Hand-over after the visit to a cleaning contractor

They sweep warehouses, parking decks and yards at night and can't find the staff. They want a driverless, battery-powered dry floor sweeper. They own their machines and pay for every repair.

**What it must do**
- Sweep a path of at least 950 mm, right up to walls, at 5 km/h or more.
- Take grit, leaves and drinks cans (66 mm across), follow hollows of 20 mm, and leave no dust cloud.
- Find its own way indoors and in open yards.
- Carry 100 kg of sweepings, at least 50 litres. The sites have no forklift at night, so no lift may exceed 30 kg.
- Sweep for four hours on a charge. Their chargers are 48 V. It must charge itself at a dock, which we build to suit, and also by plug.

**Where it goes**
- Goods lifts with a 1.3 m door and a cabin 1.9 m deep; conveyors with 1.25 m of headroom.
- Turn round in one go in a 2.7 m aisle.
- Parking ramps of 10 degrees, up to 20 m long, fully loaded.
- No more than 350 kg empty, for their van's tail lift.
- Outdoors from -10 to 40 °C, black tarmac and full sun included.

**Upkeep**
- Night staff change the main brush and the filter on site without tools.
- Their fitter wants the drive out from below without stripping the machine.
- A dead machine must be pushable.

**Safety:** people walk about, so IEC 63327 applies, with stop buttons within reach.

**Business:** 300 a year. They will pay about 25,000 euros, so we must build it for 13,000. We are a sheet-metal and machine shop with two welders, and all moulds together may cost 60,000 euros.

# The design

**What the aisle and the ramp settle**

I size for the worst machine the brief allows: 350 kg plus 100 kg of sweepings. On 10 degrees the slope takes 450 x 9.81 x 0.174 = 768 N, and rolling at 2.5% adds 110 N. On 250 mm wheels that is 878 x 0.125 / 2 = 55 N m a wheel.

The aisle decides the running gear. Two driven wheels with castors would turn on the spot, but that means two motors, two brakes and two drives to repair. A single steered front wheel with one driven axle is simpler, if it turns tightly enough. With the wheel 1,020 mm ahead of the axle and 70 degrees of lock, the turning centre lies 1,020 / tan 70 = 371 mm off the middle. The outer side brush then swings at 1,415 mm, and 921 mm is needed on the other side, so a half turn takes 2.34 m. At 50 degrees of lock it would take 3.16 m and fail.

The axle is a bought 48 V, 800 W transaxle with differential, encoder and spring brake. It gives 68 N m a wheel at peak, against the 55. Rated torque is only 27 N m, which holds about 4 degrees for any length of time. A 20 m ramp takes some 25 seconds at half speed, so I count on peak torque there, which the axle's maker must still confirm for that long. At 120 rpm the machine does 5.7 km/h. A hand lever reached from under the bumper opens the brake, so the rear wheels of a dead machine can turn.

For steering I put a third of the weight, 150 kg, on the front wheel. Turning it at standstill takes at most 0.8 x 1,470 N x 35 mm = 41 N m. A 200 W servo with a 50:1 gearbox and a 15:30 chain gives 54 N m, 80 at peak. The peak pulls the chain with 80 / 0.0456 = 1,750 N, a fifth of what breaks 06B-1 chain. The stem runs in two 35 mm taper roller bearings. If the wheel meets a kerb with a push equal to its load, 1,500 N, the stem's 28 mm spigot in the fork crown sees 1,500 x 252 / 2,155 = 175 MPa. That is half the yield of S355, which also welds well; fatigue of that weld under repeated kerb blows is still to be worked out.

**Getting a can over the sill**

A roller as wide as the path would push the body out past it and still not reach a wall. I use a 596 mm roller and two 440 mm side brushes, 660 mm apart, which span 1,100 mm and overlap the roller.

The roller throws litter up its front and over the top into a mouth 560 mm wide. A rolled quarter circle of sheet leads it there. Its front edge is 85 mm above the floor, so a can passes, and the rubber flap below it is slit into fingers that end 12 mm up, so leaves pass. Between the roller's core and the shroud there are 90 mm, or 74 with the roller at its lowest, mostly bristle, which a can must push aside.

Roller and brushes must follow the floor, so the lifts only lift. Each actuator's pin runs in a slot, and lowered brushes lie on the floor by their own weight. I estimate 70 N on the roller and 40 N on each side brush. Friction then takes 70 x 0.5 x 0.125 = 4.4 N m at the roller, whose drive is rated for 15; the rest is for throwing. A side brush needs 40 x 0.5 x 0.2 = 4 N m of its 8. The roller can sink 31 mm: 20 for hollows and 11 for wear. The actuators push 1,500 N, several times what the lifts need, and their screws hold without a brake.

Dust is drawn off above the hopper. A 900 m3/h fan pulls through 4.2 m2 of pleated filter, only 0.06 m/s through the cloth, and a shaker drops the cake into the bins.

**A hundred kilos emptied by hand**

A powered high-dump hopper costs a lift, a pump or screws, and frame strength. A single bin can't be lifted. So the load sits in a rear drawer as five aluminium bins of 12.3 litres, each 20 kg full plus about 1.4 kg of its own. Brimful of wet sand, at 2 kg a litre, one weighs 12.3 x 2 + 1.4 = 26 kg; four wider bins of 15.5 litres would come to 32.5 kg each and pass the limit. The drawer runs out 710 mm on bought slides rated at 160 kg a pair. Drawn out full, some 120 kg moves astern and takes 120 x 710 / 1,020 = 84 kg off the front wheel. I expect about 115 kg there with the drawer shut, less than the third I sized the steering for, so some 30 kg stays.

On the ramp the drawer pulls on its latch with about 120 x 9.81 x 0.174 = 205 N, and the door's hollow seal adds 66 N. The door is 3 mm steel with its top edge folded, which carries that pull to the tray's sides. The hopper's drain cock ends 60 mm above the floor; 16 mm longer, it would hang lower than the chassis walls, which end at 56.

**Plates, skins and the tooling budget**

The hopper chamber must be airtight, and a tube frame would need panels as well. Plates do both jobs: a deck, two walls and cross bulkheads, in 4 mm S235, laser cut, folded and welded. Tabs and slots place the lugs, which spares our two welders measuring. Round parts are turned.

An injection mould for a hood a metre long would alone take more than the 60,000 euros. I have the nose, hood and skirt rotomoulded in polyethylene, 5 mm thick, and keep injection moulding for the small lidar plinth, dome bezel and antenna bases. Steel 2 mm thick would weigh three times as much: 15.7 against 4.8 kg/m2.

Polyethylene moves, though. The hood grows 0.16 mm a kelvin from its hinges, so the 9 mm seam to the nose becomes 13.8 mm at -10 °C and 2.6 mm at a sun-heated 60 °C. A hollow seal fills it. Four round holes locate the skirt, and its other screws stand in slots.

**Energy, wiring and stopping**

Sweeping takes 250 W for driving, 300 for the roller, 100 for the side brushes, 300 for the fan and 100 for controls: 1,050 W, or 4.2 kWh in four hours. A 48 V, 100 Ah lithium iron phosphate battery holds 4.8 kWh and weighs 41 kg. Lead at 35 Wh/kg would weigh 137 kg and break the mass limit.

Lidars and cameras guide it indoors; two satellite antennas 614 mm apart along the machine give position and heading in yards. The control units stand on one plate just inside the nose's open rear. With the hood open the upper ones are free; the lower ones face the battery, 166 mm from the plate, and need a short key. Leads to the side brushes hang in loops below the deck, and the hood's seven leads cross in an arch along the hinge that flattens as it opens.

Two stop buttons in the hood's back are out of reach for someone ahead, so the nose has one on each side as well. These four, the rear bumper, a drawer switch and the computer's watchdog work one safety relay, which drops the drive contactor and the lift supply and lets the brake close.

**Building and mending it**

The chassis is welded and painted, then takes its bushes, steering, roller, axle and brush arms. Drawer, filter and fan follow, then skirt, controls and battery, and last the hood, nose, roof lidar and side brushes.

The main brush comes out through the left hatch: unlock it, undo four hand knobs, take off the idler arm and end plate, and slide the roller out. The filter lies under the hood behind eight knobs. Once its two cables are off, eight bolts release the transaxle, which drops out with its wheels. The side brushes do need a key for four screws each.

**Against the brief**

- Path: 950 mm takes 2 mm of bend in the side brushes' leading bristles, right up to a wall about 14; whether their 40 N gives that is to be tested. Speed: met, 5.7 km/h against 5.
- Lift and headroom: met, 1,670 x 1,100 x 1,109 mm with brushes, bumper and lidar cap, against 1,900 x 1,300 x 1,250.
- Half turn: met, 2.34 m in an aisle of 2.7.
- Load: met, 100 kg and about 62 litres against 50, if all five bins fill; the chevron roller leads litter to the middle, so that is to be tested. Heaviest lift in emptying: met, 26 kg of the 30 allowed, for a bin brimful of wet sand.
- Hollows: 20 mm met until the roller has worn 11 mm; then it must be changed.
- Grit, cans, leaves and dust: to be tested.
- Ramp: torque met at peak, 68 N m a wheel against 55; motor heating over 20 m and the brake's hold to be tested.
- Four hours: met on the level by calculation with a new, warm battery, an eighth in hand. Ramps draw up to 2,000 W and eat into it, as do frost and age: at 80% of its capacity it lasts 3.84 / 1.05 = 3.7 hours. A larger battery, or when to replace this one, must be settled with the buyer.
- Mass: about 300 kg estimated, to be weighed.
- Temperature: missed at the hood's seam until it is widened, otherwise to be tested. Of the 2.6 mm left in the seam at 60 °C the nose's own growth takes about 1 mm, and black covers in full sun can get hotter still: at 0.16 + 0.025 mm a kelvin for hood and nose, 1.6 / 0.185 = 9 K more closes it, and the seal's two 1.2 mm walls are squeezed from 56 °C on. Nose and hood are white, but the seam must also become wider and its seal taller; a trial in full sun must show by how much. Running and charging the battery in frost must be tried too; its cells may not be charged below 0 °C, so it has a heater, which the charger feeds first.
- 48 V charging by dock and plug: provided on the machine; the buyer must still say whether their chargers suit lithium, and the dock itself has yet to be designed. Indoor and yard navigation: to be tested.
- Drive out from below: met. Tool-free main brush and filter: knobs only, but whether bare hands turn those with a locking patch, and whether the fan's and shaker's leads let the lid be laid aside, are to be tested. Pushable: the brake opens by hand, but turning the front wheel works against 100:1 gearing; to be tested.
- IEC 63327: missed until covers and front are guarded, and then to be tested. Hood and hatch are locked by key but have no switch, and the front relies on sensors without a contact strip. Both covers need a switch on the safety relay. Its four inputs are taken and the polyethylene hood needs a steel target, so places, leads and circuit have still to be worked out. The front needs a safety-rated laser scanner, of a type approved for outdoors, that sees beyond the stopping distance, still to be measured; it will weigh on the 13,000 euros. Stop buttons: provided, in the hood's back and on both sides of the nose.
- Build cost of 13,000 and moulds of 60,000 euros: not costed; parts, hours and moulds must be added up before release. One drive axle, hand-emptied bins and rotomoulded covers serve them. 300 a year: not shown until the welding hours are set against our two welders.

Two more weak spots: with the nose uphill on 10 degrees, a centre of mass 390 mm up takes those 30 kg off too (450 x 0.174 x 390 / 1,020), so its height must be worked out and the full drawer stay shut on ramps until the leg below is fitted and tried there; and leaning on the open drawer's door with 30 x 1,020 / 1,050 = 29 kg already lifts the front wheel. A drawer that is safe to lean on is missed: it needs a folding leg down to the floor. How the leg locks, stands on uneven ground and clears the bumper as the drawer shuts has still to be worked out.

The cover switches, the scanner, the leg and the wider seam with its taller seal aren't in the model below yet; they all hold up its release.

design.py (build123d, millimetres) builds the pieces and their assembly, and ends with product, the parts list, where each made piece names the folder of its shop programs. Its other words: bodies: what moves as one, the first standing still; joins: how the copies of a body hold; joints: a tree, each at 0 in the pose drawn; flexible: thin and springy; stops: copies that meet at the end of a range; loops: pins that close a linkage; couples: gears, screws, belts and cables; rolls: how it runs on the floor; cables: drawn only; order: each copy with the way it comes from, and how far; show: about six seconds of the product at work; along: threaded on before the wire is fixed; carries: the load of its use; yearly: how many are made in a year; spec: the ratings, loads, sizes and flows of such a product; drives: what moves each axis; tools: tool points with their payload. Part 1 of 6:

FILE: design.py
import math
from functools import cache

from build123d import *

# The origin is on the floor under the rear axle; the nose points to -x and the hatch side is -y.

SIDES = (-1, 1)
UP, DOWN, AHEAD, ASTERN, LEFT, RIGHT = (0, 0, 1), (0, 0, -1), (-1, 0, 0), (1, 0, 0), (0, -1, 0), (0, 1, 0)
ON_FLOOR, HANGING = (Align.CENTER, Align.CENTER, Align.MIN), (Align.CENTER, Align.CENTER, Align.MAX)
PITCH = {3: 0.5, 4: 0.7, 5: 0.8, 6: 1, 8: 1.25, 10: 1.5, 12: 1.75}
CLEAR = {3: 3.4, 4: 4.5, 5: 5.5, 6: 6.6, 8: 9, 10: 11}
TAP_DRILL = {3: 2.5, 4: 3.3, 5: 4.2, 6: 5, 8: 6.8, 10: 8.5, 12: 10.2}
WELD_NUTS = {4: (7, 3.5), 5: (9, 4.2), 6: (10, 5)}  # DIN 928
LEAD_IN = 0.6

# ---- Nose and hood: rotomoulded; crowns are (from, to, radius) in side view, facets are three corners
SKIN, EDGE_R, FOOT_Z = 5, 11, 436
SEAM, PLINTH_GAP = ((-624, FOOT_Z), (-662, 990)), 2
SEAM_GAP = 9  # the hood grows from its hinges by 0.16 a kelvin, which leaves 13.8 at -10 C and 2.6 at 60 C
NOSE_FACE = ((-1194, 490), (-1074, 860), 700)
NOSE_CROWNS = [((-1178, FOOT_Z), NOSE_FACE[0], 700), NOSE_FACE, (NOSE_FACE[1], (-1034, 934), 700), ((-1034, 934), (-722, 1008), 2000)]
ROOF = ((-722, 1008), (220, 892), 2500)
CORNER = ((-1163, 207, 490), (-1086, 294, 490), (-953, 304, 863))
CHEEK = (CORNER[1], (-690, 384, 490), CORNER[2])
FLANK = (CHEEK[1], (365, 364, 490), (-690, 355, 950))
TEMPLE = ((-998, 224, 928), CORNER[2], FLANK[2])
EAVES = ((-722, 284, 992), FLANK[2], (245, 343, 848))
FLANK_BAND = (FLANK[0], FLANK[1], (-690, 360, FOOT_Z))
NOSE_BANDS = [(CORNER[0], CORNER[1], (-1074, 280, FOOT_Z)), (CHEEK[0], CHEEK[1], FLANK_BAND[2])]
BACK = [(358, FOOT_Z), (374, 490), (278, 828), ROOF[1]]
BACK_CORNER = ((345, 364, 490), (374, 335, 490), EAVES[2])
HOOD_MIDDLE = (-400, 0, 700)
PANEL_FLOOR = ((-614, 380, 530), (135, 331, 530), (-640, 357.5, 897))
PANEL_BEVELS = [((-614, 380, 528), (135, 331, 528), (300, 364, 509)), (PANEL_FLOOR[1], (62, 317, 815), (300, 364, 509)), ((-640, 357, 899), (20, 319, 832), (61, 348, 844))]
PANEL_T = 2
PANEL = [(-617, 534, 4), (128, 534, 4), (62, 795, 15), (14, 827, 15), (-590, 889, 20), (-642, 889, 4), (-640, 862, 4), (-613, 838, 15), (-597, 604, 15), (-620, 578, 4)]
PANEL_STUDS = [(-570, 565), (-570, 855), (-250, 565), (-250, 822), (80, 565), (10, 790)]
HOOD_OPENING = [(-608, -315, 20), (322, -315, 20), (322, 315, 20), (-608, 315, 20)]
HOOD_MOUTH = [(-300, 415, 10), (300, 415, 10), (300, 915, 30), (245, 960, 30), (-245, 960, 30), (-300, 915, 30)]
NOSE_OPENING = [(-1150, -70, 20), (-1090, -225, 20), (-640, -225, 10), (-640, 225, 10), (-1090, 225, 20), (-1150, 70, 20)]
NOSE_MOUTH = [(-225, 415, 10), (225, 415, 10), (225, 968, 20), (-225, 968, 20)]
NOSE_SCREWS = [(x, s * y) for x, y in ((-1128, 175), (-790, 243)) for s in SIDES]
SEAM_SEAL, SEAM_SEAL_W, TAPE_T = [(335, 500), (335, 930), (278, 963), (100, 978)], 10, 3  # a hollow seal over the sides and top of the seam
SEAL_WALL, SEAL_PRESS = 1.2, 0.5  # hollow seals are drawn as they sit, flattened, and this far into what they press on
SEAM_DARTS, DART_D = [(0, 0.1), (0, 0.5), (0, 0.9), (2, 0.1), (2, 0.9)], 3.5  # the run that each stands on and how far along it
LOCK_AT, LOCK_DEEP, LOCK_CAM_R, LOCK_CAM_TURNS = (-670, 620), 15, 64, (25, 60)  # the hood's lock on the right flank; its cam lies so many degrees below astern
LOCK_SLOT, KEEPER_Z = [(355.5, 558), (367, 558), (363, 634), (350.5, 634)], 566  # the cam's slot in the nose, and where the same slot ends in the hood
VENT_L, VENT_W, VENT_Z, VENT_PITCH, VENTS = 300, 10, 660, 20, 7  # exhaust slots in the back
STOP_Y, STOP_Z, SOCKET_AT = 200, 780, (-200, 545)  # stop buttons and charging socket in the back
CONTROLS_Z, KEY_SWITCH_Y, RESET_Y = 600, 70, 130  # beside the rear camera
CONTROL_HEAD = (22, 30, 29.5, 6)  # barrel, length, flange and rise of key switch and reset button
DOME_Z, DOME_D, DOME_BODY, BEZEL_D, BEZEL_L = 510, 62, 44, 90, 56
DOME_SCREWS, BEZEL_SCREWS = 40, 102  # pitch circles
CAMERA_Z, CAMERA_L, CAMERA_W, CAMERA_DEEP, CAMERA_PITCH = 640, 96, 34, 28, 56
SIDE_CAMERA = (-706, 534)
NOSE_STOP = (-850, 700)  # a stop button in each cheek, for someone ahead
LIDAR_X, LIDAR_D, LIDAR_H, LIDAR_SCREWS = -760, 76, 72, 56
PLINTH_Z, PLINTH_H, PLINTH_T, PLINTH_TOP, PLINTH_FOOT, PLINTH_LEGS = 1031, 55, 3.5, (134, 108), (178, 146), (108, 82)
CAP_D, CAP_T, POST_L, POST_CIRCLE = 172, 3, 75, 88
POST = ([(8, POST_L)], [])
ANTENNAS, ANTENNA_RISE, ANTENNA_D, ANTENNA_H, ANTENNA_BASE_D = (-512, 102), 22, 148, 31, 112
MOULDED = 3  # wall of the injection mouldings
ANTENNA_STUD, ANTENNA_SCREW_X, ANTENNA_LEAD_Y = 15.875, 38, -30  # 5/8-11 UNC survey mount
ANTENNA_LEAD_HOLE, LIMITER_D = 16, 10  # steel sleeves take the screws' force through the polyethylene

# ---- Skirt: the grey lower body, rotomoulded; its plan is three tangent arcs a side
HALF_W, NOSE_X, FRONT_R, CORNER_R, TURNS = 396, -1226, 1100, 225, (0, 9, 77, 90)
SHOULDER_Z, SHOULDER_IN, SKIRT_Z = 417, 34, 95
LIP_Z, LIP_IN, LIP_FLARE, LIP_TURN = 275, 12, 35, 68
TAIL = [(250, SKIRT_Z), (436, 262), (364, FOOT_Z)]
ARCH = [(-846, 247, 700), (-614, SKIRT_Z, 120)]  # corners of the arch over a brush, with their radii
BOSS_AT, BOSS_R, BOSS_FOOT_R, BOSS_H = (5, 112), 188, 216, 12
RIM_IN, RIM_TAIL_X = 8, 420
SKIRT_OPENING = [(-1150, -70, 20), (-1090, -225, 20), (-640, -225, 20), (-590, -278, 20), (318, -278, 20), (318, 278, 20), (-590, 278, 20), (-640, 225, 20), (-1090, 225, 20), (-1150, 70, 20)]
TAIL_OPENING_X, TAIL_OPENING_Y = 360, 318  # for the hopper
SKIRT_SCREWS = [(x, s * 291) for x in (-560, -290, -20, 280) for s in SIDES]
SKIRT_LOCATORS, SKIRT_SLOT = SKIRT_SCREWS[:4], 20  # the skirt grows in the sun: round holes locate its middle, and its other screws stand in slots
LIGHT_Z, LIGHT_H, LIGHT_TURN, LIGHT_LIP = 391, 22, 45, 0.8
LIGHT_ENDS = ((-1219, 124), (-1220, 114), (-947, 375), (-918, 380))  # inner top and bottom, outer bottom and top
BUMPER_SENSOR_Z, BUMPER_SENSOR_TURNS = 344, (8, 52)
FLANK_SENSOR_Z, FLANK_SENSOR_X = 373, (-722, -113)
TAIL_SENSOR_Y, TAIL_SENSOR_Z = 355, 300
SENSOR_D, SENSOR_L = 18, 26
HATCH_X, HATCH_TOP, HATCH_GAP, HATCH_T, HATCH_R = (-692, -286), 339, 3, 2, 16
HINGE_AT, HINGE_Z, HINGE_D, HINGE_L = (-295, -HALF_W - 1), (131, 285), 10, 42
HINGE_SCREWS, HINGE_LEAF = [(24, s * 11) for s in SIDES], 3
LATCH_AT, LATCH_D, LATCH_FLATS = (-669, 241), 19, 16
CAM_DEEP, CAM_L, CAM_W, CAM_T, CAM_SQUARE, KEEPER_X = 10.5, 38, 16, 3, 6, -690
SERVICE_X, SERVICE_TOP = (-702, HATCH_X[1]), 372  # the service cover over the roller's chain on the right; the chain guard comes out through its opening
COVER_POSTS = [(-640, 135), (-305, 120), (-530, 325), (-350, 325)]  # of the service cover

# ---- Chassis: laser-cut S235, welded
PLATE, SHEET, THIN = 4, 3, 2
DECK_Z, DECK_IN, DECK_END = FOOT_Z - SKIN, 40, 352
UNDER_DECK = DECK_Z - PLATE
WALL_Y = 303
WALL_OUT = WALL_Y + PLATE
BULKHEAD_X, BULKHEAD_Z, MOUTH_X, TAIL_X, TUNNEL_Z = -745, 250, -335, 330, 56
WALL_EDGE = [(BULKHEAD_X, 190, 10), (-700, 150, 20), (-655, TUNNEL_Z, 10), (-320, TUNNEL_Z, 10), (-290, 80, 10), (110, 80, 20), (265, 105, 20), (TAIL_X, 176), (TAIL_X, 370, 10)]
TOW_EYE_D, REAR_EYE, FRONT_EYE = 24, (256, 130), (-1106, 330)  # to tow and lash it by; a jack goes under the walls' level edges
EAR_R, BULKHEAD_WINDOW, SHELF_X, STAY_Y = 12, (185, 180, 100), -651, 272
WALL_GROMMET, WALL_GROMMET_HOLE, LOOM_Z, LOOM_D, LOOM_CLIPS = (215, 162), 44, 404, 30, (-560, -280, -40, 130)
DECK_CLIPS, DECK_CLIP_Y, DECK_CLIP_RISE = [(-480, -1), (-480, 1), (-300, 1), (236, 1)], 233, 12  # x and side
SHROUD_X, SHROUD_TOP, SHROUD_R, LITTER_Z = -627, 400, 262, 85  # a rolled quarter circle leads the litter into the mouth; a can or bottle passes under its front edge
MOUTH = (560, 282, 398)
BED_Z, GUIDE_Z, GUIDE_PLAY = 194, 320, 1.5
BEAM_Z, BEAM_W, BEAM_FROM = 290, 178, -1130
LUG_H, LUG_W, LUG_R, LUG_GAP, LUG_TAB, PIN_HOLE = 26, 40, 10, 21, (14, 2.5), 6.3
GROMMET_X, GROMMET_Y, GROMMET_HOLE = -900, 150, 64
NUT_PLATE = (44, 17, 6)  # under the deck, and tapped with it
LONG_GRIP, SHORT_GRIP = 2 * PLATE + LUG_GAP, 2 * PLATE + 1
BOSS_D, BUSH_OD, BUSH_GRIP, BUSH_L, BUSH_FLANGE, JOURNAL = 34, 23, 0.06, 16.5, 1.5, 20  # flanged plain bush 20 x 23, ISO 3547

# ---- Wheels and steering
REAR_D, FRONT_D, TYRE_W, TRACK, STEER_X, STEER_RANGE = 250, 230, 70, 696, -1020, 70
AXLE_Z, FRONT_Z = REAR_D / 2, FRONT_D / 2
AXLE_TUBE, AXLE_BOLTS, AXLE_MOTOR_X, HALF_SHAFT, HUB_Y, WHEEL_PCD, WEB_T = 45, (76, 56), 120, 25, 318, 100, 6
AXLE_FLANGE_T, AXLE_PAD = 8, (104, 84)
RELEASE_AT, RELEASE_L, RELEASE_T, RELEASE_SWING = (180, 245, -24), 110, 8, 25  # the brake's lever, from the axle's middle
WHEEL_HUB = ([(45, 22), (120, 32), (60, 40)], [(HALF_SHAFT, 40)])  # (diameter, up to z) outside and bore
FORK_GAP, LEG_T, LEG_W, CROWN_Z, CROWN_T, PEG_R = 80, 8, 90, 242, 10, 66
PEG = ([(16, 56)], [])
AXLE_PIN = ([(19.97, 95.5)], [])
SPACER, WHEEL_SPACER = ([(27, 6)], [(20.5, 6)]), ([(27, 40)], [(20.5, 40)])
BEARING_W, CLIP_T = 14, 1.75  # ball bearing 6204
HEAD_Z, HEAD_PCD, TAPER_T = 262, 79, 18  # taper roller bearings 32007
TAPER_D, BALL_D, GRIP, ALU_GRIP, LIGHT_GRIP = 62, 47, 0.03, 0.02, 0.01  # the outer rings; the interference of the cups, of rings in aluminium, and of the other rings
HEAD = ([(95, UNDER_DECK - HEAD_Z)], [(TAPER_D - GRIP, 30), (52, 147), (TAPER_D - GRIP, UNDER_DECK - HEAD_Z)])
STEM = ([(28, CROWN_T), (45, 32), (35.02, 51), (34.2, 163), (35.01, 198), (20, 222.5)], [])  # the lower cone is pressed on (m5), the upper one drawn on by the nut (k5)
STEM_NUT_D, STEM_THREAD, STEM_KEY_Z = 35, (183, 198), 210  # M35 x 1.5 for lock nut KM7
CHAIN_PITCH, CHAIN_ROLLER, TOOTH_W, SPROCKET_L = 9.525, 6.35, 5.3, 25  # roller chain 06B-1, ISO 606
PINION, STEER_TEETH, STEER_LINKS, ROLLER_TEETH, ROLLER_LINKS = 15, 30, 62, 19, 70
MOTOR_SHAFT, MOTOR_SHOULDER, SERVO_PCD, ROLLER_MOTOR_PCD = 15, 13, 64, 70
STEER_COVER_X, STEER_COVER_Z, STEER_COVER_W = (-1080, -800), 480, 118
ENCODER_PITCH = 44
STEER_COVER_SCREWS = [(x, s * 74) for x in (-1060, -820) for s in SIDES]

# ---- Side brushes
BRUSH_X, BRUSH_Y, BRUSH_D, DISC_D, DISC_Z, DISC_T, TIP_Z, TUFTS = -968, 330, 440, 254, 124, 25, 16, 72
BRUSH_HUB, BRUSH_PCD = ([(135, 25)], [(MOTOR_SHAFT, 25)]), 100
TOMMY_D, TOMMY_DEEP = 9, 10  # a bar in the rim holds the hub while its bolt is tightened
GEARBOX_GUARD = [(-2, 0), (48, 0), (48, 35), (30, 35), (-2, 3)]  # from the middle of the arm inward
GEARBOX_W, GEARBOX_H, GEARBOX_OFFSET, GEARBOX_SCREWS, GEARBOX_Z, BRUSH_MOTOR_H = 80, 65, 22, 62, 187, 175
ARM_L, ARM_W, ARM_PIVOT_Z, ARM_LIFT_X = 250, 96, 210, -835
ARM_Y, ARM_PIVOT_X = BRUSH_Y - GEARBOX_OFFSET, BRUSH_X + ARM_L
ARM_TUBE = ([(BOSS_D, 86)], [(BUSH_OD, 86)])
ARM_SWING, ACTUATOR_SHUT, ACTUATOR_EYE = (-9, 10), 155, 20  # the leading tips follow the floor and their wear to 55 below it
ARM_LUG_H, ARM_FLOAT = 38, 25  # the actuator's pin runs in a slot and only lifts: the brush lies on the floor by its arm's weight, 40 N

# ---- Roller
ROLLER_X, ROLLER_D, ROLLER_L, CORE_D, ROLLER_ROWS = -480, 250, 596, 110, 8
ROLLER_Z = ROLLER_D / 2
PIVOT, ROLLER_SWING, MOTOR_BEARING = (-665, 200), (-10, 15), 131  # 31 down, for hollows and for wear, and 50 up
ROLLER_ARM_Y, ROLLER_ARM_T, ROLLER_ARM_R = 319, 6, (24, 44, 50)  # round the pivot, the roller and the motor
LEVER_PIN, LIFT_Y, LONG_ROD_SHUT = (-772, 169), -170, 210
LEVER_FLOAT = 47  # the actuator's pin runs in a slot and only lifts: the roller lies on the floor by its own weight, 70 N
LEVER_HUB = ([(30, PLATE), (38, LONG_GRIP - PLATE), (30, LONG_GRIP)], [(JOURNAL, LONG_GRIP)])
PIVOT_BOSS = ([(BOSS_D, 20)], [(BUSH_OD, 20)])
ARM_HUB, HUB_SCREW_Z, CROSS_SCREW = ([(30, ROLLER_ARM_T), (38, 36)], [(JOURNAL, 36)]), 24, 8
SHAFT_D, SHAFT_L = JOURNAL - 0.1, 2 * (ROLLER_ARM_Y + ARM_HUB[1][0][1])  # ground; plated, it runs free in the pressed-in bushes
HOUSING, HOUSING_PCD, HOUSING_GROOVE = ([(58, 36), (86, 42)], [(41, 3), (BALL_D - ALU_GRIP, 42)]), 72, (49.5, 37, 1.85)  # two ball bearings 6204 with a spacer, circlip DIN 472
PLUG_D, PLUG_Y, PLUG_NOSE, DOG_W, DOG_DEEP, ROLLER_FLOAT = 60, 248, 8, 12, 16, 1.5
CORE_RECESS = (76, 12)  # round each bearing housing
DRIVE_SPINDLE, SPINDLE_KEY_Z = ([(PLUG_D, 40), (27, 44), (JOURNAL + LIGHT_GRIP, 108.5)], []), 96
IDLER_SPINDLE, IDLER_GROOVE = ([(PLUG_D, 40), (27, 44), (JOURNAL + LIGHT_GRIP, 83)], []), (19, 78, 1.3)  # circlip DIN 471
ROLLER_GATE, END_PLATE_X, END_PLATE_TOP = 258, (-636, -326), 312
END_KNOBS = [(-600, 290), (-365, 290), (-346, 230)]
FLAP_T, FLAP_Z, STRIP_Z, STRIP_W = 3, (2, 70), 63, 14
SIDE_FLAP, CROSS_FLAP = (300, (-120, -40, 40, 120)), (600, (-260, -130, 0, 130, 260))  # length and screws
SCALLOP = [(8, 70, 4), (-16, 56, 32), (-40, 70, 4)]  # in side flaps and strips, where the housing of a worn roller comes down
FRONT_FLAP_GAP, SLIT_W, SLIT_PITCH = 12, 3, 50  # leaves pass under the front flap, and a can pushes its fingers aside
GUARD_GAP, GUARD_R, GUARD_POST_OFFSET, ROLLER_MOTOR_D, ROLLER_MOTOR_L = 45, 49, 39, 90, 250

# ---- Hopper, filter and fan
TRAY_W, TRAY_T, TRAY_FROM, TRAY_TOP, TRAY_LIP = 568, 1.5, MOUTH_X + PLATE, 405, 280
SEAL_T, SEAL_GAP, DOOR_SEAL_W, DOOR_LAP = 6, 6, 9, 10.5
DOOR_X, DOOR_LATCH_Z, HANDLE_Z, HANDLE_L = TAIL_X + PLATE + SEAL_GAP, 384, 300, 160
DOOR_T, DOOR_FLANGE, DOOR_FLANGE_L = SHEET, 22, 560  # the top edge is folded astern and takes the latch's pull out to the tray's sides
WING_DEEP, RAMP_W, RAMP_DROP, RAMP_T = DOOR_X + DOOR_T - TAIL_X + 0.5, 8, 3.5, 4  # the ramps of the cam draw the door onto its seal
TRAY_Z, HOPPER_SWITCH = BED_Z + 5, (-312, 350)  # it sees the tray's front end, and loses it 25 out
SLIDE_X, SLIDE_Z, SLIDE_L, SLIDE_SCREWS = -323, 278, 650, (35, 200, 450, 615)
SLIDE_H, SLIDE_T, RAIL_T, SLIDE_RUN = 76, WALL_Y - TRAY_W / 2, 3, 355  # each of two rails runs so far, which brings the bins clear of the hood
GATE = [(WALL_Y + 0.5, TRAY_Z - 2, 4), (WALL_Y + 0.5, GUIDE_Z, 4), (TRAY_W / 2 + 2, 350, 15), (TRAY_W / 2 + 2, TRAY_TOP + 2, 4)]  # right half, round slide and tray
BINS, BIN_L, BIN_W, BIN_H, BIN_GAP, BIN_SLOPE = 5, 650, 110, 190, 1.5, 120  # brimful of wet sand, a bin weighs 26 kg
GRIP_D, GRIP_WALL, GRIP_X, GRIP_Z = 20, 2, (220, 460), 170
BUMPER_W, BUMPER_Z, BUMPER_RAIL, BUMPER_DEEP, BUMPER_SCREW_Y = 520, (128, 181), 10, 100, (-220, -110, 110, 220)  # the safety bumper under the door
FILTER_X, FILTER_L, FILTER_W, FILTER_H, PLEATS = -10, 430, 424, 75, 84
FILTER_POSTS = [(FILTER_X + x, s * 220) for x in (-130, 130) for s in SIDES]
BOX_L, BOX_W, BOX_TOP, BOX_FLANGE = 450, 480, 600, 27
LID_Z, LID_KNOBS = BOX_TOP + WELD_NUTS[5][1], [(FILTER_X + x, s * 254) for x in (-140, 140) for s in SIDES]  # the lid stops on the nuts
SHAKER_X, SHAKER_SCREWS, SHAKER_RISE, GLAND_AT = FILTER_POSTS[0][0], (76, 40), 40, (-190, -130)
FAN_X, FAN_R, FAN_H, FAN_INLET, FAN_PCD = 20, 140, 100, 140, 180
GRILLE_SLOT, GRILLE_PITCH = 8, 11  # no finger passes to the impeller

# ---- Hood hinges and gas struts
BRACKET_EAR, BRACKET_W, BRACKET_L, BRACKET_HOLES = 22, 28, 62, (24, 50)
STRUT_BRACKET, STRUT_RIB, STRUT_SCREW_PITCH = (40, 220), 19, 190  # a long angle spreads each strut's push over the hood's back
HINGE_GRIP = SHORT_GRIP + 2  # the hood shrinks in the cold, and its brackets slide along their pins
STRUT_SCREWS = [(BRACKET_HOLES[0], s * STRUT_SCREW_PITCH / 2) for s in SIDES]
HOOD_HINGE_Z, STRUT_FOOT, STRUT_Z, STRUT_Y, STRUT_EYE, STRUT_OPEN, STRUT_STROKE = 463, (80, DECK_Z + LUG_H), 695, 279, 5, 485, 200

# ---- Battery, sensor frame and controls
BATTERY_X, BATTERY = -405, (280, 420, 240)
STRAP_W, STRAP_SCREW_Y, BATTERY_POLES, BATTERY_SOCKET, BATTERY_BUS = 40, 234, (-500, 150), (-300, 150), (-500, 0)
PAD_W, PAD_T, PAD_GAP, PAD_Y = 25, 6, 5, 190  # rubber under the strap
FRAME_X, FRAME_Y, FRAME_TUBE, FRAME_TOP, FRAME_FOOT_PITCH, FOOT_T, CONTROL_T = -732, 170, 30, 960, 80, 8, 6
CONTROL_X, CONTROL_W, CONTROL_Z, CONTROL_STUD_Z = FRAME_X + FRAME_TUBE / 2 + CONTROL_T, 400, (450, 925), (466, 910)
UNITS = {  # y, z, length, width, height, sockets
    "Computer": (-60, 850, 170, 110, 45, 10), "Network switch": (115, 850, 80, 70, 30, 4),
    "Safety relay": (34, 735, 104, 90, 45, 8), "Positioning receiver": (145, 735, 60, 60, 28, 3),
    "Converter 24 V": (-130, 640, 90, 70, 32, 4), "Converter 12 V": (0, 640, 90, 70, 32, 2), "Steering drive": (130, 640, 90, 70, 32, 5),
    "Brush drive": (-88, 555, 130, 80, 40, 8), "Traction drive": (88, 555, 130, 80, 40, 5), "Fuse box": (0, 485, 220, 40, 30, 10)}
UNIT_EAR, UNIT_EAR_T, SOCKET_H = 6, 2.5, 6
BOARD_AT, BOARD, BOARD_HOLES, BOARD_RISE, BOARD_T = (-105, 735), (140, 90), [(k * 65, s * 40) for k in (-1, 0, 1) for s in SIDES], 10, 1.6
BOARD_PLUGS = {"left lift": (-46, -36), "roller lift": (-20, -36), "right lift": (20, -36), "lift stop": (35, -25), "supply": (48, -36), "bus": (-61, 12), "encoder": (61, 12),
               "left sensors": (-48, 37), "left light": (-32, 37), "front sensors": (-16, 37), "right light": (22, 37), "right sensors": (44, 37)}
BOARD_SCREWS = [(BOARD_AT[0] + y, BOARD_AT[1] + z) for y, z in BOARD_HOLES]
SWITCHGEAR_X, SWITCHGEAR_Y, SWITCHGEAR_PITCH, SWITCHGEAR_H, POLE_PITCH = -585, {"Main fuse": 110, "Isolator": 0, "Contactor": -110}, 80, 30, 36
MAST_X, MAST_W, MAST_TOP, MAST_FOOT_SCREWS = -1140, 130, 700, [(-1114, s * 52) for s in SIDES]
CONTACTS_X, CONTACTS_PITCH, CONTACTS_H, CONTACTS_FOOT = 305, 120, 65, 8
DIODE_AT, DIODE, DIODE_PITCH = (290, 170), (30, 56, 24), 72

# ---- Drain cock, which hangs under the left flank
DRAIN_AT, DRAIN_THREAD, DRAIN_L = (-203, -280), 12, 130  # it ends above the walls' lowest edge


# ---------------------------------------------------------------- sketching aids
def at(x, y, z, axis=UP, x_dir=None):
    axis = Vector(axis)
    return Location(Plane((x, y, z), x_dir=x_dir or (ASTERN if abs(axis.X) < 1e-6 else Vector(UP).cross(axis)), z_dir=axis))


def lengthwise(y):
    """A plate that stands along the machine: its x and y are the machine's x and z, and it grows toward the left."""
    return at(0, y, 0, LEFT)


def crosswise(x):
    """A plate that stands across the machine: its x and y are the machine's y and z, and it grows astern."""
    return at(x, 0, 0, ASTERN, RIGHT)


def polar(r, angle, about=(0, 0)):
    return about[0] + r * math.cos(math.radians(angle)), about[1] + r * math.sin(math.radians(angle))


def ring(d, count, start=0, about=(0, 0)):
    return [polar(d / 2, start + 360 * k / count, about) for k in range(count)]


def grid(dx, dy, about=(0, 0)):
    return [(about[0] + i * dx / 2, about[1] + j * dy / 2) for i in SIDES for j in SIDES]


def spaced(count, pitch):
    return [(k - (count - 1) / 2) * pitch for k in range(count)]


def bearing_of(a, b):
    return math.degrees(math.atan2(b[1] - a[1], b[0] - a[0]))


def swung(point, about, angle):
    return polar(math.dist(point, about), bearing_of(about, point) + angle, about)


def facing_up(edges):
    face = Face(Wire(edges))
    return face if face.normal_at().Z > 0 else -face


def outline(corners):
    """A face through corners (x, y) or (x, y, radius)."""
    points, edges, ends = [Vector(c[0], c[1]) for c in corners], [], []
    for k, (corner, p) in enumerate(zip(corners, points)):
        back, on = (points[k - 1] - p).normalized(), (points[(k + 1) % len(points)] - p).normalized()
        r, half = corner[2] if len(corner) > 2 else 0, math.radians(back.get_angle(on)) / 2
        ends.append((p + back * (r / math.tan(half)), p + (back + on).normalized() * (r / math.sin(half) - r), p + on * (r / math.tan(half))) if r else (p, p, p))
    for before, (a, m, b) in zip(ends[-1:] + ends, ends):
        if (a - before[2]).length > 1e-6:
            edges.append(Edge.make_line(before[2], a))
        if (a - b).length > 1e-6:
            edges.append(Edge.make_three_point_arc(a, m, b))
    return facing_up(edges)


def oblong(x0, x1, y0, y1, r=0):
    return outline([(x0, y0, r), (x1, y0, r), (x1, y1, r), (x0, y1, r)])


def mirrored(right_half):
    """The corners of a whole outline, from those of its right half."""
    return [*right_half, *[(-x, *rest) for x, *rest in right_half[::-1]]]


def belted(*circles):
    """The face that a band round circles (x, y, radius) encloses; they are listed anticlockwise."""
    pairs = list(zip(circles, circles[1:] + circles[:1]))
    outward = [bearing_of(a, b) - math.degrees(math.acos((a[2] - b[2]) / math.dist(a[:2], b[:2]))) for a, b in pairs]
    edges = []
    for k, (a, b) in enumerate(pairs):
        start, sweep = outward[k - 1], (outward[k] - outward[k - 1]) % 360
        edges.append(Edge.make_three_point_arc(*[polar(a[2], start + sweep * f, a) for f in (0, 0.5, 1)]))
        edges.append(Edge.make_line(polar(a[2], outward[k], a), polar(b[2], outward[k], b)))
    return facing_up(edges)


def folded(line, t):
    """The section of a sheet t thick along a middle line, bent with an inside radius of t."""
    points = [Vector(*p) for p in line]
    runs = [(b - a).normalized() for a, b in zip(points, points[1:])]
    faces = {}
    for side in SIDES:
        faces[side] = []
        for p, a, b in zip(points, runs[:1] + runs, runs + runs[-1:]):
            turn, mitre = a.cross(b).Z, (a + b) / (1 + a.dot(b))
            faces[side].append((p.X - side * mitre.Y * t / 2, p.Y + side * mitre.X * t / 2, 0 if abs(turn) < 1e-9 else t if turn * side > 0 else 2 * t))
    return outline(faces[1] + faces[-1][::-1])


def stepped(steps, bore=False, nose=LEAD_IN):
    """The line (radius, z) of a turned surface, with a lead-in on every outer corner; nose is the one at its foot."""
    line, z, way = [], 0, 1 if bore else -1
    for k, (d, to) in enumerate(steps):
        low, high = [min(max((steps[n][0] - d) * way / 2, 0), LEAD_IN) if 0 <= n < len(steps) else nose if n < 0 else LEAD_IN for n in (k - 1, k + 1)]
        line += [(d / 2 + way * low, z), (d / 2, z + low), (d / 2, to - high), (d / 2 + way * high, to)]
        z = to
    return list(dict.fromkeys((round(r, 4), round(z, 4)) for r, z in line))


def half_section(turning, nose=LEAD_IN):
    outside, bore = turning
    return Plane.XZ * outline(stepped(outside, nose=nose) + (stepped(bore, True)[::-1] if bore else [(0, outside[-1][1]), (0, 0)]))


def holes(points, d):
    with Locations(*points):
        Circle(d / 2, mode=Mode.SUBTRACT)


def slots(points, length, width, angle=0):
    with Locations(*points):
        SlotOverall(length, width, rotation=angle, mode=Mode.SUBTRACT)


def arc_slot(about, start, swing, width):
    SlotArc(Edge.make_three_point_arc(*[swung(start, about, angle) for angle in (swing[0], sum(swing) / 2, swing[1])]), width, mode=Mode.SUBTRACT)


def rod(d, z0, z1, mode=Mode.ADD):
    with Locations((0, 0, (z0 + z1) / 2)):
        Cylinder(d / 2, abs(z1 - z0), mode=mode)


def block(x, y, z, mode=Mode.ADD):
    with Locations((sum(x) / 2, sum(y) / 2, sum(z) / 2)):
        Box(x[1] - x[0], y[1] - y[0], z[1] - z[0], mode=mode)


def bores(places, d, depth, above=0):
    """Holes that go in along each place's -z."""
    with Locations(*places):
        rod(d, -depth, above, Mode.SUBTRACT)


def countersinks(places, d, sunk=0):
    with Locations(*places):
        Cone(0, 1.12 * d + sunk, 1.12 * d + sunk, align=HANGING, mode=Mode.SUBTRACT)


def lying(points, z, axis=UP):
    return [at(x, y, z, axis) for x, y in points]


def drilled_depth(d, depth):
    return depth + 3 * PITCH[d]


def drill_holes(places, d, depth):
    cutter = Solid.revolve(Plane.XZ * outline([(0, 1), (d / 2, 1), (d / 2, -depth), (0, -depth - 0.3 * d)]), 360, Axis.Z)
    with Locations(*places):
        add(cutter, mode=Mode.SUBTRACT)


def blind_threads(places, d, depth):
    r, full = TAP_DRILL[d] / 2, drilled_depth(d, depth)
    cutter = Solid.revolve(Plane.XZ * outline([(0, 0), (d / 2, 0), (d / 2, -depth), (r, -depth), (r, -full), (0, -full - 0.6 * r)]), 360, Axis.Z)
    with Locations(*places):
        add(cutter, mode=Mode.SUBTRACT)


KEYS = {15: (5, 9.8), 20: (6, 12.8), 25: (8, 15.8)}  # shaft: key width and keyway floor from the axis, DIN 6885


def keyway(shaft):
    width, floor = KEYS[shaft]
    Box(floor, width, 200, align=(Align.MIN, Align.CENTER, Align.CENTER), mode=Mode.SUBTRACT)


KEY_L, KEYSEAT_DEEP = 22, 3.5


def keyseat(z):
    with BuildSketch(Plane((JOURNAL / 2 - KEYSEAT_DEEP, 0, z), x_dir=UP, z_dir=ASTERN), mode=Mode.PRIVATE) as seat:
        SlotOverall(KEY_L, KEYS[JOURNAL][0])
    extrude(seat.sketch, amount=KEYSEAT_DEEP + 1, mode=Mode.SUBTRACT)


def pitch_radius(teeth):
    return CHAIN_PITCH / 2 / math.sin(math.pi / teeth)


def chain_centres(teeth, links):
    span = links - (teeth + PINION) / 2
    return CHAIN_PITCH / 4 * (span + math.sqrt(span ** 2 - 2 * ((teeth - PINION) / math.pi) ** 2))


SERVO_X = STEER_X + chain_centres(STEER_TEETH, STEER_LINKS)
ROLLER_AT = (ROLLER_X, ROLLER_Z)
ROLLER_MOTOR = polar(chain_centres(ROLLER_TEETH, ROLLER_LINKS), MOTOR_BEARING, ROLLER_AT)
CHAIN_SPAN = math.dist(ROLLER_AT, ROLLER_MOTOR)
GUARD_POSTS = [polar(s * GUARD_POST_OFFSET, MOTOR_BEARING + 90, polar(CHAIN_SPAN / 2, MOTOR_BEARING, ROLLER_AT)) for s in SIDES]
LIFTS = [((ARM_LIFT_X, s * ARM_Y), (ARM_LIFT_X, GEARBOX_Z + ARM_LUG_H), s, AHEAD) for s in SIDES] + [((LEVER_PIN[0], LIFT_Y), LEVER_PIN, -1, ASTERN)]  # top, foot, pin's side, motor away from
LIFT_TOP, LUG_SIDES = UNDER_DECK - LUG_H, [s * (LUG_GAP + PLATE) / 2 for s in SIDES]
LIFT_LUGS, STRUT_LUGS = [(x, y + dy) for (x, y), *_ in LIFTS for dy in LUG_SIDES], [(STRUT_FOOT[0], s * (STRUT_Y - (STRUT_EYE + PLATE) / 2)) for s in SIDES]
FRAME_SCREWS = [(FRAME_X, s * FRAME_Y + k * FRAME_FOOT_PITCH / 2) for s in SIDES for k in SIDES]
SWITCHGEAR_SCREWS = [(SWITCHGEAR_X, y + s * SWITCHGEAR_PITCH / 2) for y in SWITCHGEAR_Y.values() for s in SIDES]
UNIT_SCREWS = [(y + s * (length / 2 + UNIT_EAR), z) for y, z, length, *_ in UNITS.values() for s in SIDES]
CONTROL_STUDS = [(s * FRAME_Y, z) for s in SIDES for z in CONTROL_STUD_Z]


# ---------------------------------------------------------------- nose, hood and skirt
def facet(corners, side=1, behind=HOOD_MIDDLE):
    a, b, c = (Vector(x, side * y, z) for x, y, z in corners)
    normal = (b - a).cross(c - a).normalized()
    return Plane(a, x_dir=b - a, z_dir=normal if normal.dot(a - Vector(behind)) > 0 else -normal)


def across(a, b, behind=HOOD_MIDDLE):
    return facet(((a[0], 0, a[1]), (a[0], 1, a[1]), (b[0], 0, b[1])), 1, behind)


def crown(a, b, radius):
    a, b = Vector(a[0], 0, a[1]), Vector(b[0], 0, b[1])
    run = (b - a).normalized()
    out = Vector(-run.Z, 0, run.X)
    return Plane(a - out * radius, x_dir=-out, z_dir=run)


def x_at(line, z):
    (x0, z0), (x1, z1) = line[:2]
    return x0 + (x1 - x0) * (z - z0) / (z1 - z0)


def on_facet(plane, x, z):
    n, o = plane.z_dir, plane.origin
    return Vector(x, o.Y - (n.X * (x - o.X) + n.Z * (z - o.Z)) / n.Y, z)


def on_back(y, z, face=1):
    """A place on the hood's back, its z pointing out; face 0 is the band at the foot."""
    return at(x_at(BACK[face:], z), y, z, across(*BACK[face:face + 2]).z_dir, RIGHT)


def on_roof(x, y=0):
    axis = crown(*ROOF)
    out = -axis.x_dir * math.sqrt(1 - (y / ROOF[2]) ** 2) + Vector(0, y / ROOF[2], 0)
    point = axis.origin + out * ROOF[2]
    return at(*(point + axis.z_dir * ((x - point.X) / axis.z_dir.X)), out, axis.z_dir)


def faceted(crowns, planes, inset):
    with BuildPart() as body:
        with Locations((HOOD_MIDDLE[0], 0, FOOT_Z + inset)):
            Box(1800, 900, 700, align=ON_FLOOR)
        for plane in planes:
            split(bisect_by=plane.offset(-inset), keep=Keep.BOTTOM)
        for a, b, radius in crowns:
            with Locations(crown(a, b, radius)):
                Cylinder(radius - inset, 4000, mode=Mode.INTERSECT)
        fillet(body.edges(), EDGE_R - inset)
    return body.part


@cache
def nose_body(inset=0):
    sides = [facet(f, s) for f in (CORNER, CHEEK, TEMPLE, *NOSE_BANDS, FLANK, EAVES, FLANK_BAND) for s in SIDES]
    return faceted([*NOSE_CROWNS, ROOF], [across(*SEAM, (NOSE_X, 0, FOOT_Z)).offset(-SEAM_GAP / 2), *sides], inset)


def panel_recess(side, grow):
    """The bevelled hollow for a side panel, and the chamfer that softens its rim."""
    middle, flank = Vector(-300, side * 420, 700), facet(FLANK, side)
    floor, *bevels = [facet(corners, side, middle) for corners in (PANEL_FLOOR, *PANEL_BEVELS)]
    rims = [Plane(b.intersect(flank).position, z_dir=b.z_dir - flank.z_dir).offset(width) for b, width in zip(bevels, (2, 1.2, 2))]
    with BuildPart() as hollow:
        with Locations(middle):
            Box(1600, 240, 600)
        for plane in (floor, *bevels):
            split(bisect_by=plane.offset(grow), keep=Keep.BOTTOM)
        fillet([e for e in hollow.edges() if all(abs(v) < limit for v, limit in zip(e.center() - middle, (700, 119, 290)))], 6 + grow)
    with BuildPart() as rim:
        with Locations(middle):
            Box(1600, 240, 600)
        for plane in (floor.offset(-1), *rims):
            split(bisect_by=plane.offset(grow), keep=Keep.BOTTOM)
    return [hollow.part, rim.part]


@cache
def hood_body(inset=0):
    sides = [facet(f, s) for f in (FLANK, EAVES, FLANK_BAND, BACK_CORNER) for s in SIDES]
    blank = faceted([ROOF], [across(*SEAM).offset(-SEAM_GAP / 2), *[across(a, b) for a, b in zip(BACK, BACK[1:])], *sides], inset)
    recesses = [tool for s in SIDES for tool in panel_recess(s, inset)]
    with BuildPart() as body:
        add(blank)
        for tool in recesses:
            add(tool, mode=Mode.SUBTRACT)
    return body.part


def heading(turn, side=1):
    return Vector(-math.cos(math.radians(turn)), side * math.sin(math.radians(turn)))


def plan_arcs():
    """Centre, radius, first and last heading of the bumper's front, corner and side arcs."""
    front = Vector(NOSE_X + FRONT_R, 0)
    corner = front + heading(TURNS[1]) * (FRONT_R - CORNER_R)
    u = heading(TURNS[2])
    side_r = (HALF_W - corner.Y - CORNER_R * u.Y) / (1 - u.Y)
    return list(zip((front, corner, corner - u * (side_r - CORNER_R)), (FRONT_R, CORNER_R, side_r), TURNS, TURNS[1:]))


def plan(inset, end=600, last=TURNS[-1]):
    """The skirt from above, as far as the heading last and straight on from there."""
    front, *arcs = [[centre + heading(t) * (r - inset) for t in (a, (a + min(b, last)) / 2, min(b, last))] for centre, r, a, b in plan_arcs() if a < last]
    other = lambda p: Vector(p.X, -p.Y)
    tip = arcs[-1][2]
    far = tip + heading(last + 90) * ((end - tip.X) / heading(last + 90).X)
    arcs = [arc[::-1] for arc in arcs[::-1]] + [(front[2], front[0], other(front[2]))] + [[other(p) for p in arc] for arc in arcs]
    return facing_up([Edge.make_line(far, tip), *[Edge.make_three_point_arc(*arc) for arc in arcs], Edge.make_line(other(tip), other(far)), Edge.make_line(other(far), far)])


def side_profile(inset=0):
    with BuildSketch() as profile:
        add(outline([(-1300, ARCH[0][1]), *ARCH, *[(x, z, EDGE_R + 4) for x, z in TAIL[:2]], TAIL[2], (-1300, FOOT_Z)]))
        if inset:
            offset(amount=-inset)
    return profile.sketch


def creases(part, least):
    """The edges at which the surface turns by more than least degrees."""
    faces = {}
    for face in part.faces():
        for edge in face.edges():
            faces.setdefault(edge, []).append(face)
    return [e for e, pair in faces.items() if len(pair) == 2 and pair[0].normal_at(e @ 0.5).get_angle(pair[1].normal_at(e @ 0.5)) > least]


@cache
def skirt_body(inset=0):
    slope, flare, rise = math.atan2(SHOULDER_IN, FOOT_Z - SHOULDER_Z), math.radians(LIP_FLARE), 30
    shoulder_z, lip_z = SHOULDER_Z - inset * math.tan(slope / 2), LIP_Z + inset * math.tan(flare / 2)
    boss_shift = inset * math.tan(math.atan2(BOSS_H, BOSS_FOOT_R - BOSS_R) / 2)
    band, lip, brim = plan(inset), plan(inset + LIP_IN, ARCH[0][0], LIP_TURN), plan(inset + LIP_IN - rise * math.tan(flare), ARCH[0][0] + rise * math.tan(flare), LIP_TURN)
    shoulder, flared = Plane.XY.offset(shoulder_z) * band, at(0, 0, lip_z + rise, DOWN) * brim
    profile = Solid.extrude((Plane.XZ.offset(-500) * side_profile(inset)).face(), (0, -1000, 0))
    with BuildPart() as undercut:  # the bumper's lower lip stands back
        extrude(lip, amount=lip_z)
        extrude(flared, amount=rise, taper=LIP_FLARE)
        fillet([e for e in creases(undercut.part, LIP_FLARE - 5) if abs(e.center().Z - lip_z) < 0.1], EDGE_R + inset)
        add(profile, mode=Mode.INTERSECT)
        fillet([e for e in creases(undercut.part, 60) if e.center().Z < lip_z - 10 and e.center().X < ARCH[0][0] - 1], EDGE_R - inset)
    with BuildPart() as step:
        with Locations((NOSE_X - 50, 0, 0)):
            Box(ARCH[0][0] - NOSE_X, 1000, lip_z + 25, align=(Align.MIN, Align.CENTER, Align.MIN))
        add(undercut.part, mode=Mode.SUBTRACT)
    with BuildPart() as bosses:  # a cone, sunk in the flank as deep as it stands out
        with Locations(*[at(BOSS_AT[0], s * (HALF_W - BOSS_H - inset), BOSS_AT[1], (0, s, 0), DOWN) for s in SIDES]):
            Cone(2 * BOSS_FOOT_R - BOSS_R - boss_shift, BOSS_R - boss_shift, 2 * BOSS_H, align=ON_FLOOR)
        fillet([e for e in bosses.edges() if abs(e.center().Y) > HALF_W], 2 * EDGE_R - inset)
        split(bisect_by=Plane.XY.offset(SKIRT_Z + inset))
        fillet([e for e in creases(bosses.part, 60) if abs(e.center().Y) > HALF_W - BOSS_H - inset + 1], EDGE_R - inset)
    with BuildPart() as body:
        extrude(band, amount=shoulder_z)
        extrude(shoulder, amount=rise, taper=math.degrees(slope))
        add(profile, mode=Mode.INTERSECT)
        fillet(creases(body.part, 26), EDGE_R - inset)
        add(bosses.part)
        add(step.part, mode=Mode.SUBTRACT)
    return body.part


def on_bumper(turn, side, z):
    centre, r = next((centre, r) for centre, r, first, last in plan_arcs() if turn <= last)
    point = centre + heading(turn) * r
    return at(point.X, side * point.Y, z, heading(turn, side))


def on_flank(x, side, z):
    centre, r = plan_arcs()[-1][:2]
    place = on_bumper(90 - math.degrees(math.asin(max(centre.X - x, 0) / r)), side, z)
    return Pos(x - place.position.X, 0, 0) * place


def inside(place):
    """The place behind the wall, its z pointing in."""
    return place * at(0, 0, -SKIN, DOWN)


def panel_place(side):
    floor = facet(PANEL_FLOOR, side)
    return Location(Plane(floor.origin + floor.z_dir * PANEL_T * (side > 0), x_dir=floor.x_dir, z_dir=floor.z_dir * -side))


def on_panel(x, z, *radius):
    point = Plane(panel_place(-1)).to_local_coords(on_facet(facet(PANEL_FLOOR, -1), x, z))
    return (point.X, point.Y, *radius)


def bracket_place(seat, side):
    """A hood bracket on a seat, with its foot toward the middle of the machine."""
    return at(*seat.position, Plane(seat).z_dir, (0, -side, 0))


HINGE_BRACKETS = [bracket_place(on_back(s * (WALL_Y - 1), HOOD_HINGE_Z, 0), s) for s in SIDES]
STRUT_BRACKETS = [bracket_place(inside(on_back(s * (STRUT_Y - STRUT_EYE / 2), STRUT_Z)), s) for s in SIDES]
HOOD_PIVOT, STRUT_HEAD = [(p.X, p.Z) for p in ((b[0] * Pos(0, 0, BRACKET_EAR)).position for b in (HINGE_BRACKETS, STRUT_BRACKETS))]
BRACKET_SEATS = [b * Pos(x, 0) for b in HINGE_BRACKETS for x in BRACKET_HOLES] + [b * Pos(*p) for b in STRUT_BRACKETS for p in STRUT_SCREWS]
BRACKET_SCREWS = [inside(seat) for seat in BRACKET_SEATS]
STUD_SEATS = [at(*on_facet(facet(PANEL_FLOOR, s), x, z), facet(PANEL_FLOOR, s).z_dir) for s in SIDES for x, z in PANEL_STUDS]
STOP_SEATS, SOCKET_SEAT = [on_back(s * STOP_Y, STOP_Z) for s in SIDES], on_back(*SOCKET_AT)
REAR_CAMERA, KEY_SEAT, RESET_SEAT = [on_back(y, CONTROLS_Z) for y in (0, KEY_SWITCH_Y, RESET_Y)]
ANTENNA_SEATS = [on_roof(x) * Pos(s * ANTENNA_SCREW_X, 0) for x in ANTENNAS for s in SIDES]
SIDE_CAMERAS = [at(*on_facet(facet(CHEEK, s), *SIDE_CAMERA), facet(CHEEK, s).z_dir) for s in SIDES]
NOSE_STOPS = [at(*on_facet(facet(CHEEK, s), *NOSE_STOP), facet(CHEEK, s).z_dir) for s in SIDES]
FRONT_CAMERA = at(x_at(NOSE_FACE, CAMERA_Z), 0, CAMERA_Z, across(*NOSE_FACE[:2]).z_dir, LEFT)
DOME_SEAT = at(MAST_X, 0, DOME_Z, AHEAD, UP)
HOOD_LOCK = at(*on_facet(facet(FLANK), *LOCK_AT), facet(FLANK).z_dir, facet(FLANK).x_dir)
SEAM_FACE = across(*SEAM, (NOSE_X, 0, FOOT_Z)).offset(-SEAM_GAP / 2)
DARTS = [at(*Axis((0, s * p.X, p.Y), ASTERN).intersect(SEAM_FACE), SEAM_FACE.z_dir) for s in SIDES for p in (Vector(SEAM_SEAL[k]) * (1 - f) + Vector(SEAM_SEAL[k + 1]) * f for k, f in SEAM_DARTS)]
ANTENNA_LEADS = [on_roof(x, ANTENNA_LEAD_Y) for x in ANTENNAS]
SENSORS = [place for s in SIDES for place in [on_bumper(t, s, BUMPER_SENSOR_Z) for t in BUMPER_SENSOR_TURNS] + [on_flank(x, s, FLANK_SENSOR_Z) for x in FLANK_SENSOR_X]]
SENSORS += [at(x_at(TAIL[1:], TAIL_SENSOR_Z), s * TAIL_SENSOR_Y, TAIL_SENSOR_Z, across(*TAIL[1:]).z_dir) for s in SIDES]
LEGS = grid(*PLINTH_LEGS, (LIDAR_X, 0))
INSERT_D, LEG_D, LEAD_HOLE = 8, 12.5, 25


def light_window(side, lip=0):
    place = at(0, 0, 0, heading(LIGHT_TURN, side))
    along = [Vector(x, side * y).dot(Plane(place).x_dir) for x, y in LIGHT_ENDS]
    return place * Pos(0, 0, 1040), outline([(u, LIGHT_Z + k * (LIGHT_H / 2 + lip), 3) for u, k in zip(along, (1, -1, -1, 1))]), 150


def lock_slot(way, foot=0):
    return outline([(way * y, max(z, foot), 4.5) for y, z in LOCK_SLOT])


def nose_cuts():
    """The routed windows (place, outline, depth) and the drilled holes (places, diameter, depth)."""
    front, rear = at(NOSE_X, 0, 0, AHEAD, LEFT), crosswise(SEAM[0][0] + 5)
    dome = oblong(-BEZEL_D / 2 - 2, BEZEL_D / 2 + 2, DOME_Z - BEZEL_D / 2 - 2, DOME_Z + BEZEL_D / 2 + 2, BEZEL_D / 2 + 2)
    camera = oblong(-CAMERA_W / 2 - 2, CAMERA_W / 2 + 2, CAMERA_Z - CAMERA_L / 2 - 2, CAMERA_Z + CAMERA_L / 2 + 1, CAMERA_W / 2 + 2)
    windows = [(at(0, 0, FOOT_Z - 1, DOWN), outline(NOSE_OPENING), 15), (rear, outline(NOSE_MOUTH), 70), (rear, lock_slot(1), 34), (front, dome, 120), (front, camera, 120)]
    return windows, [(lying(NOSE_SCREWS, FOOT_Z, DOWN), INSERT_D, 10), (SIDE_CAMERAS, SENSOR_D + 0.5, 10), (NOSE_STOPS, 22.5, 10), ([HOOD_LOCK], LATCH_D + 0.5, 10), (DARTS, DART_D, 7),
                     (lying(LEGS, ROOF[0][1]), LEG_D + 3.5, 40), (lying([(LIDAR_X, 0)], ROOF[0][1]), LEAD_HOLE, 30)]

def hood_cuts():
    vents = [oblong(-VENT_L / 2, VENT_L / 2, z - VENT_W / 2, z + VENT_W / 2, VENT_W / 2) for z in range(VENT_Z, VENT_Z + VENTS * VENT_PITCH, VENT_PITCH)]
    front, keeper = at(SEAM[1][0] - 5, 0, 0, AHEAD, LEFT), lock_slot(-1, KEEPER_Z)
    windows = [(at(0, 0, FOOT_Z - 1, DOWN), outline(HOOD_OPENING), 15), (front, outline(HOOD_MOUTH), 75), (front, keeper, 51), *[(crosswise(BACK[1][0]), vent, 105) for vent in vents]]
    brackets = [inside(place) for place in BRACKET_SCREWS[:4]] + BRACKET_SCREWS[4:]
    return windows, [(brackets, LIMITER_D + 0.5, 10), (STUD_SEATS, 8, 10), ([*STOP_SEATS, SOCKET_SEAT, KEY_SEAT, RESET_SEAT], 22.5, 10), ([REAR_CAMERA], SENSOR_D + 0.5, 10),
                     (ANTENNA_SEATS, CLEAR[4], 10), (ANTENNA_LEADS, ANTENNA_LEAD_HOLE, 10)]


def skirt_cuts():
    edge, lip = plan(RIM_IN, RIM_TAIL_X), plan(RIM_IN + LIP_IN, RIM_TAIL_X, LIP_TURN)
    with BuildSketch() as underside:
        add(edge)
        add(lip, mode=Mode.INTERSECT)
        fillet(underside.vertices().group_by(Axis.X)[-1], 10)
    x, y = TAIL_OPENING_X, TAIL_OPENING_Y
    top, screws, hole = at(0, 0, FOOT_Z + 1), SKIRT_SCREWS + NOSE_SCREWS, LIMITER_D + 3
    hatches = [(at(0, s * (HALF_W + 1), 0, (0, s, 0), (-s, 0, 0)), oblong(*sorted((-s * (front - HATCH_GAP), -s * (rear + HATCH_GAP))), SKIRT_Z - 30, height + HATCH_GAP, HATCH_R + HATCH_GAP), 20)
               for s, (front, rear), height in zip(SIDES, (HATCH_X, SERVICE_X), (HATCH_TOP, SERVICE_TOP))]
    slotted = [(top, Pos(*p) * oblong(-SKIRT_SLOT / 2, SKIRT_SLOT / 2, -hole / 2, hole / 2, hole / 2), 15) for p in screws if p not in SKIRT_LOCATORS]
    windows = [(at(0, 0, SKIRT_Z - 1, DOWN), underside.face(), LIP_Z - SKIRT_Z - 5), (top, outline(SKIRT_OPENING), 15), (top, oblong(x, x + 16, -y, y, 6), 50),
               (crosswise(x + 80), oblong(-y, y, TAIL[1][1] - 35, FOOT_Z + 14, 6), 74), *hatches, *[light_window(s) for s in SIDES], *slotted]
    return windows, [(lying(SKIRT_LOCATORS, FOOT_Z), hole, 10), (SENSORS, SENSOR_D + 0.5, 10)]


def hollow_cover(body, cuts):
    outer, inner, (windows, drilled) = body(), body(SKIN), cuts()
    with BuildPart() as cover:
        add(outer)
        add(inner, mode=Mode.SUBTRACT)
        for place, face, depth in windows:
            extrude(place * face, amount=depth, dir=-Plane(place).z_dir, mode=Mode.SUBTRACT)
        for places, d, depth in drilled:
            bores(places, d, depth, 3)
    return cover.part


@cache
def make_nose():
    return hollow_cover(nose_body, nose_cuts)


@cache
def make_hood():
    return hollow_cover(hood_body, hood_cuts)


@cache
def make_skirt():
    return hollow_cover(skirt_body, skirt_cuts)


@cache
def make_side_panel():
    with BuildPart() as panel:
        with BuildSketch():
            add(outline([on_panel(*corner) for corner in PANEL]))
        extrude(amount=PANEL_T)
    return panel.part


def latch_hole(point):
    with BuildSketch(mode=Mode.PRIVATE) as hole:
        Circle(LATCH_D / 2 + 0.15)
        Rectangle(2 * LATCH_D, LATCH_FLATS + 0.3, mode=Mode.INTERSECT)
    return Pos(*point) * hole.face()


@cache
def make_hatch():
    lower_edge, hole = side_profile(), latch_hole(LATCH_AT)
    with BuildPart() as hatch:
        with BuildSketch():
            add(oblong(*HATCH_X, SKIRT_Z - 30, HATCH_TOP, HATCH_R))
            add(lower_edge, mode=Mode.INTERSECT)
            add(hole, mode=Mode.SUBTRACT)
            for z in HINGE_Z:
                add(oblong(HINGE_AT[0] - HINGE_D / 2 - 1, 0, z - HINGE_L / 2 - 1, z + HINGE_L / 2 + 1, 1), mode=Mode.SUBTRACT)
        extrude(amount=HATCH_T)
    return hatch.part


@cache
def make_service_cover():
    lower_edge = side_profile()
    with BuildPart() as cover:
        with BuildSketch():
            add(oblong(*SERVICE_X, SKIRT_Z - 30, SERVICE_TOP, HATCH_R))
            add(lower_edge, mode=Mode.INTERSECT)
            holes(COVER_POSTS, CLEAR[6])
        extrude(amount=HATCH_T)
    return cover.part


def under_plinth(rise):
    return Pos(-LIDAR_X, 0, rise - PLINTH_Z) * nose_body()


def plinth_body(wall=0):
    with BuildPart() as body:
        for z, (length, width) in ((-PLINTH_H - wall, PLINTH_FOOT), (-PLINTH_T * bool(wall), PLINTH_TOP)):
            with BuildSketch(Plane.XY.offset(z)):
                RectangleRounded(length - 2 * wall, width - 2 * wall, 14 - wall)
        loft(ruled=True)
        fillet(body.edges().group_by(Axis.Z)[-1], 4 - wall)
    return body.part
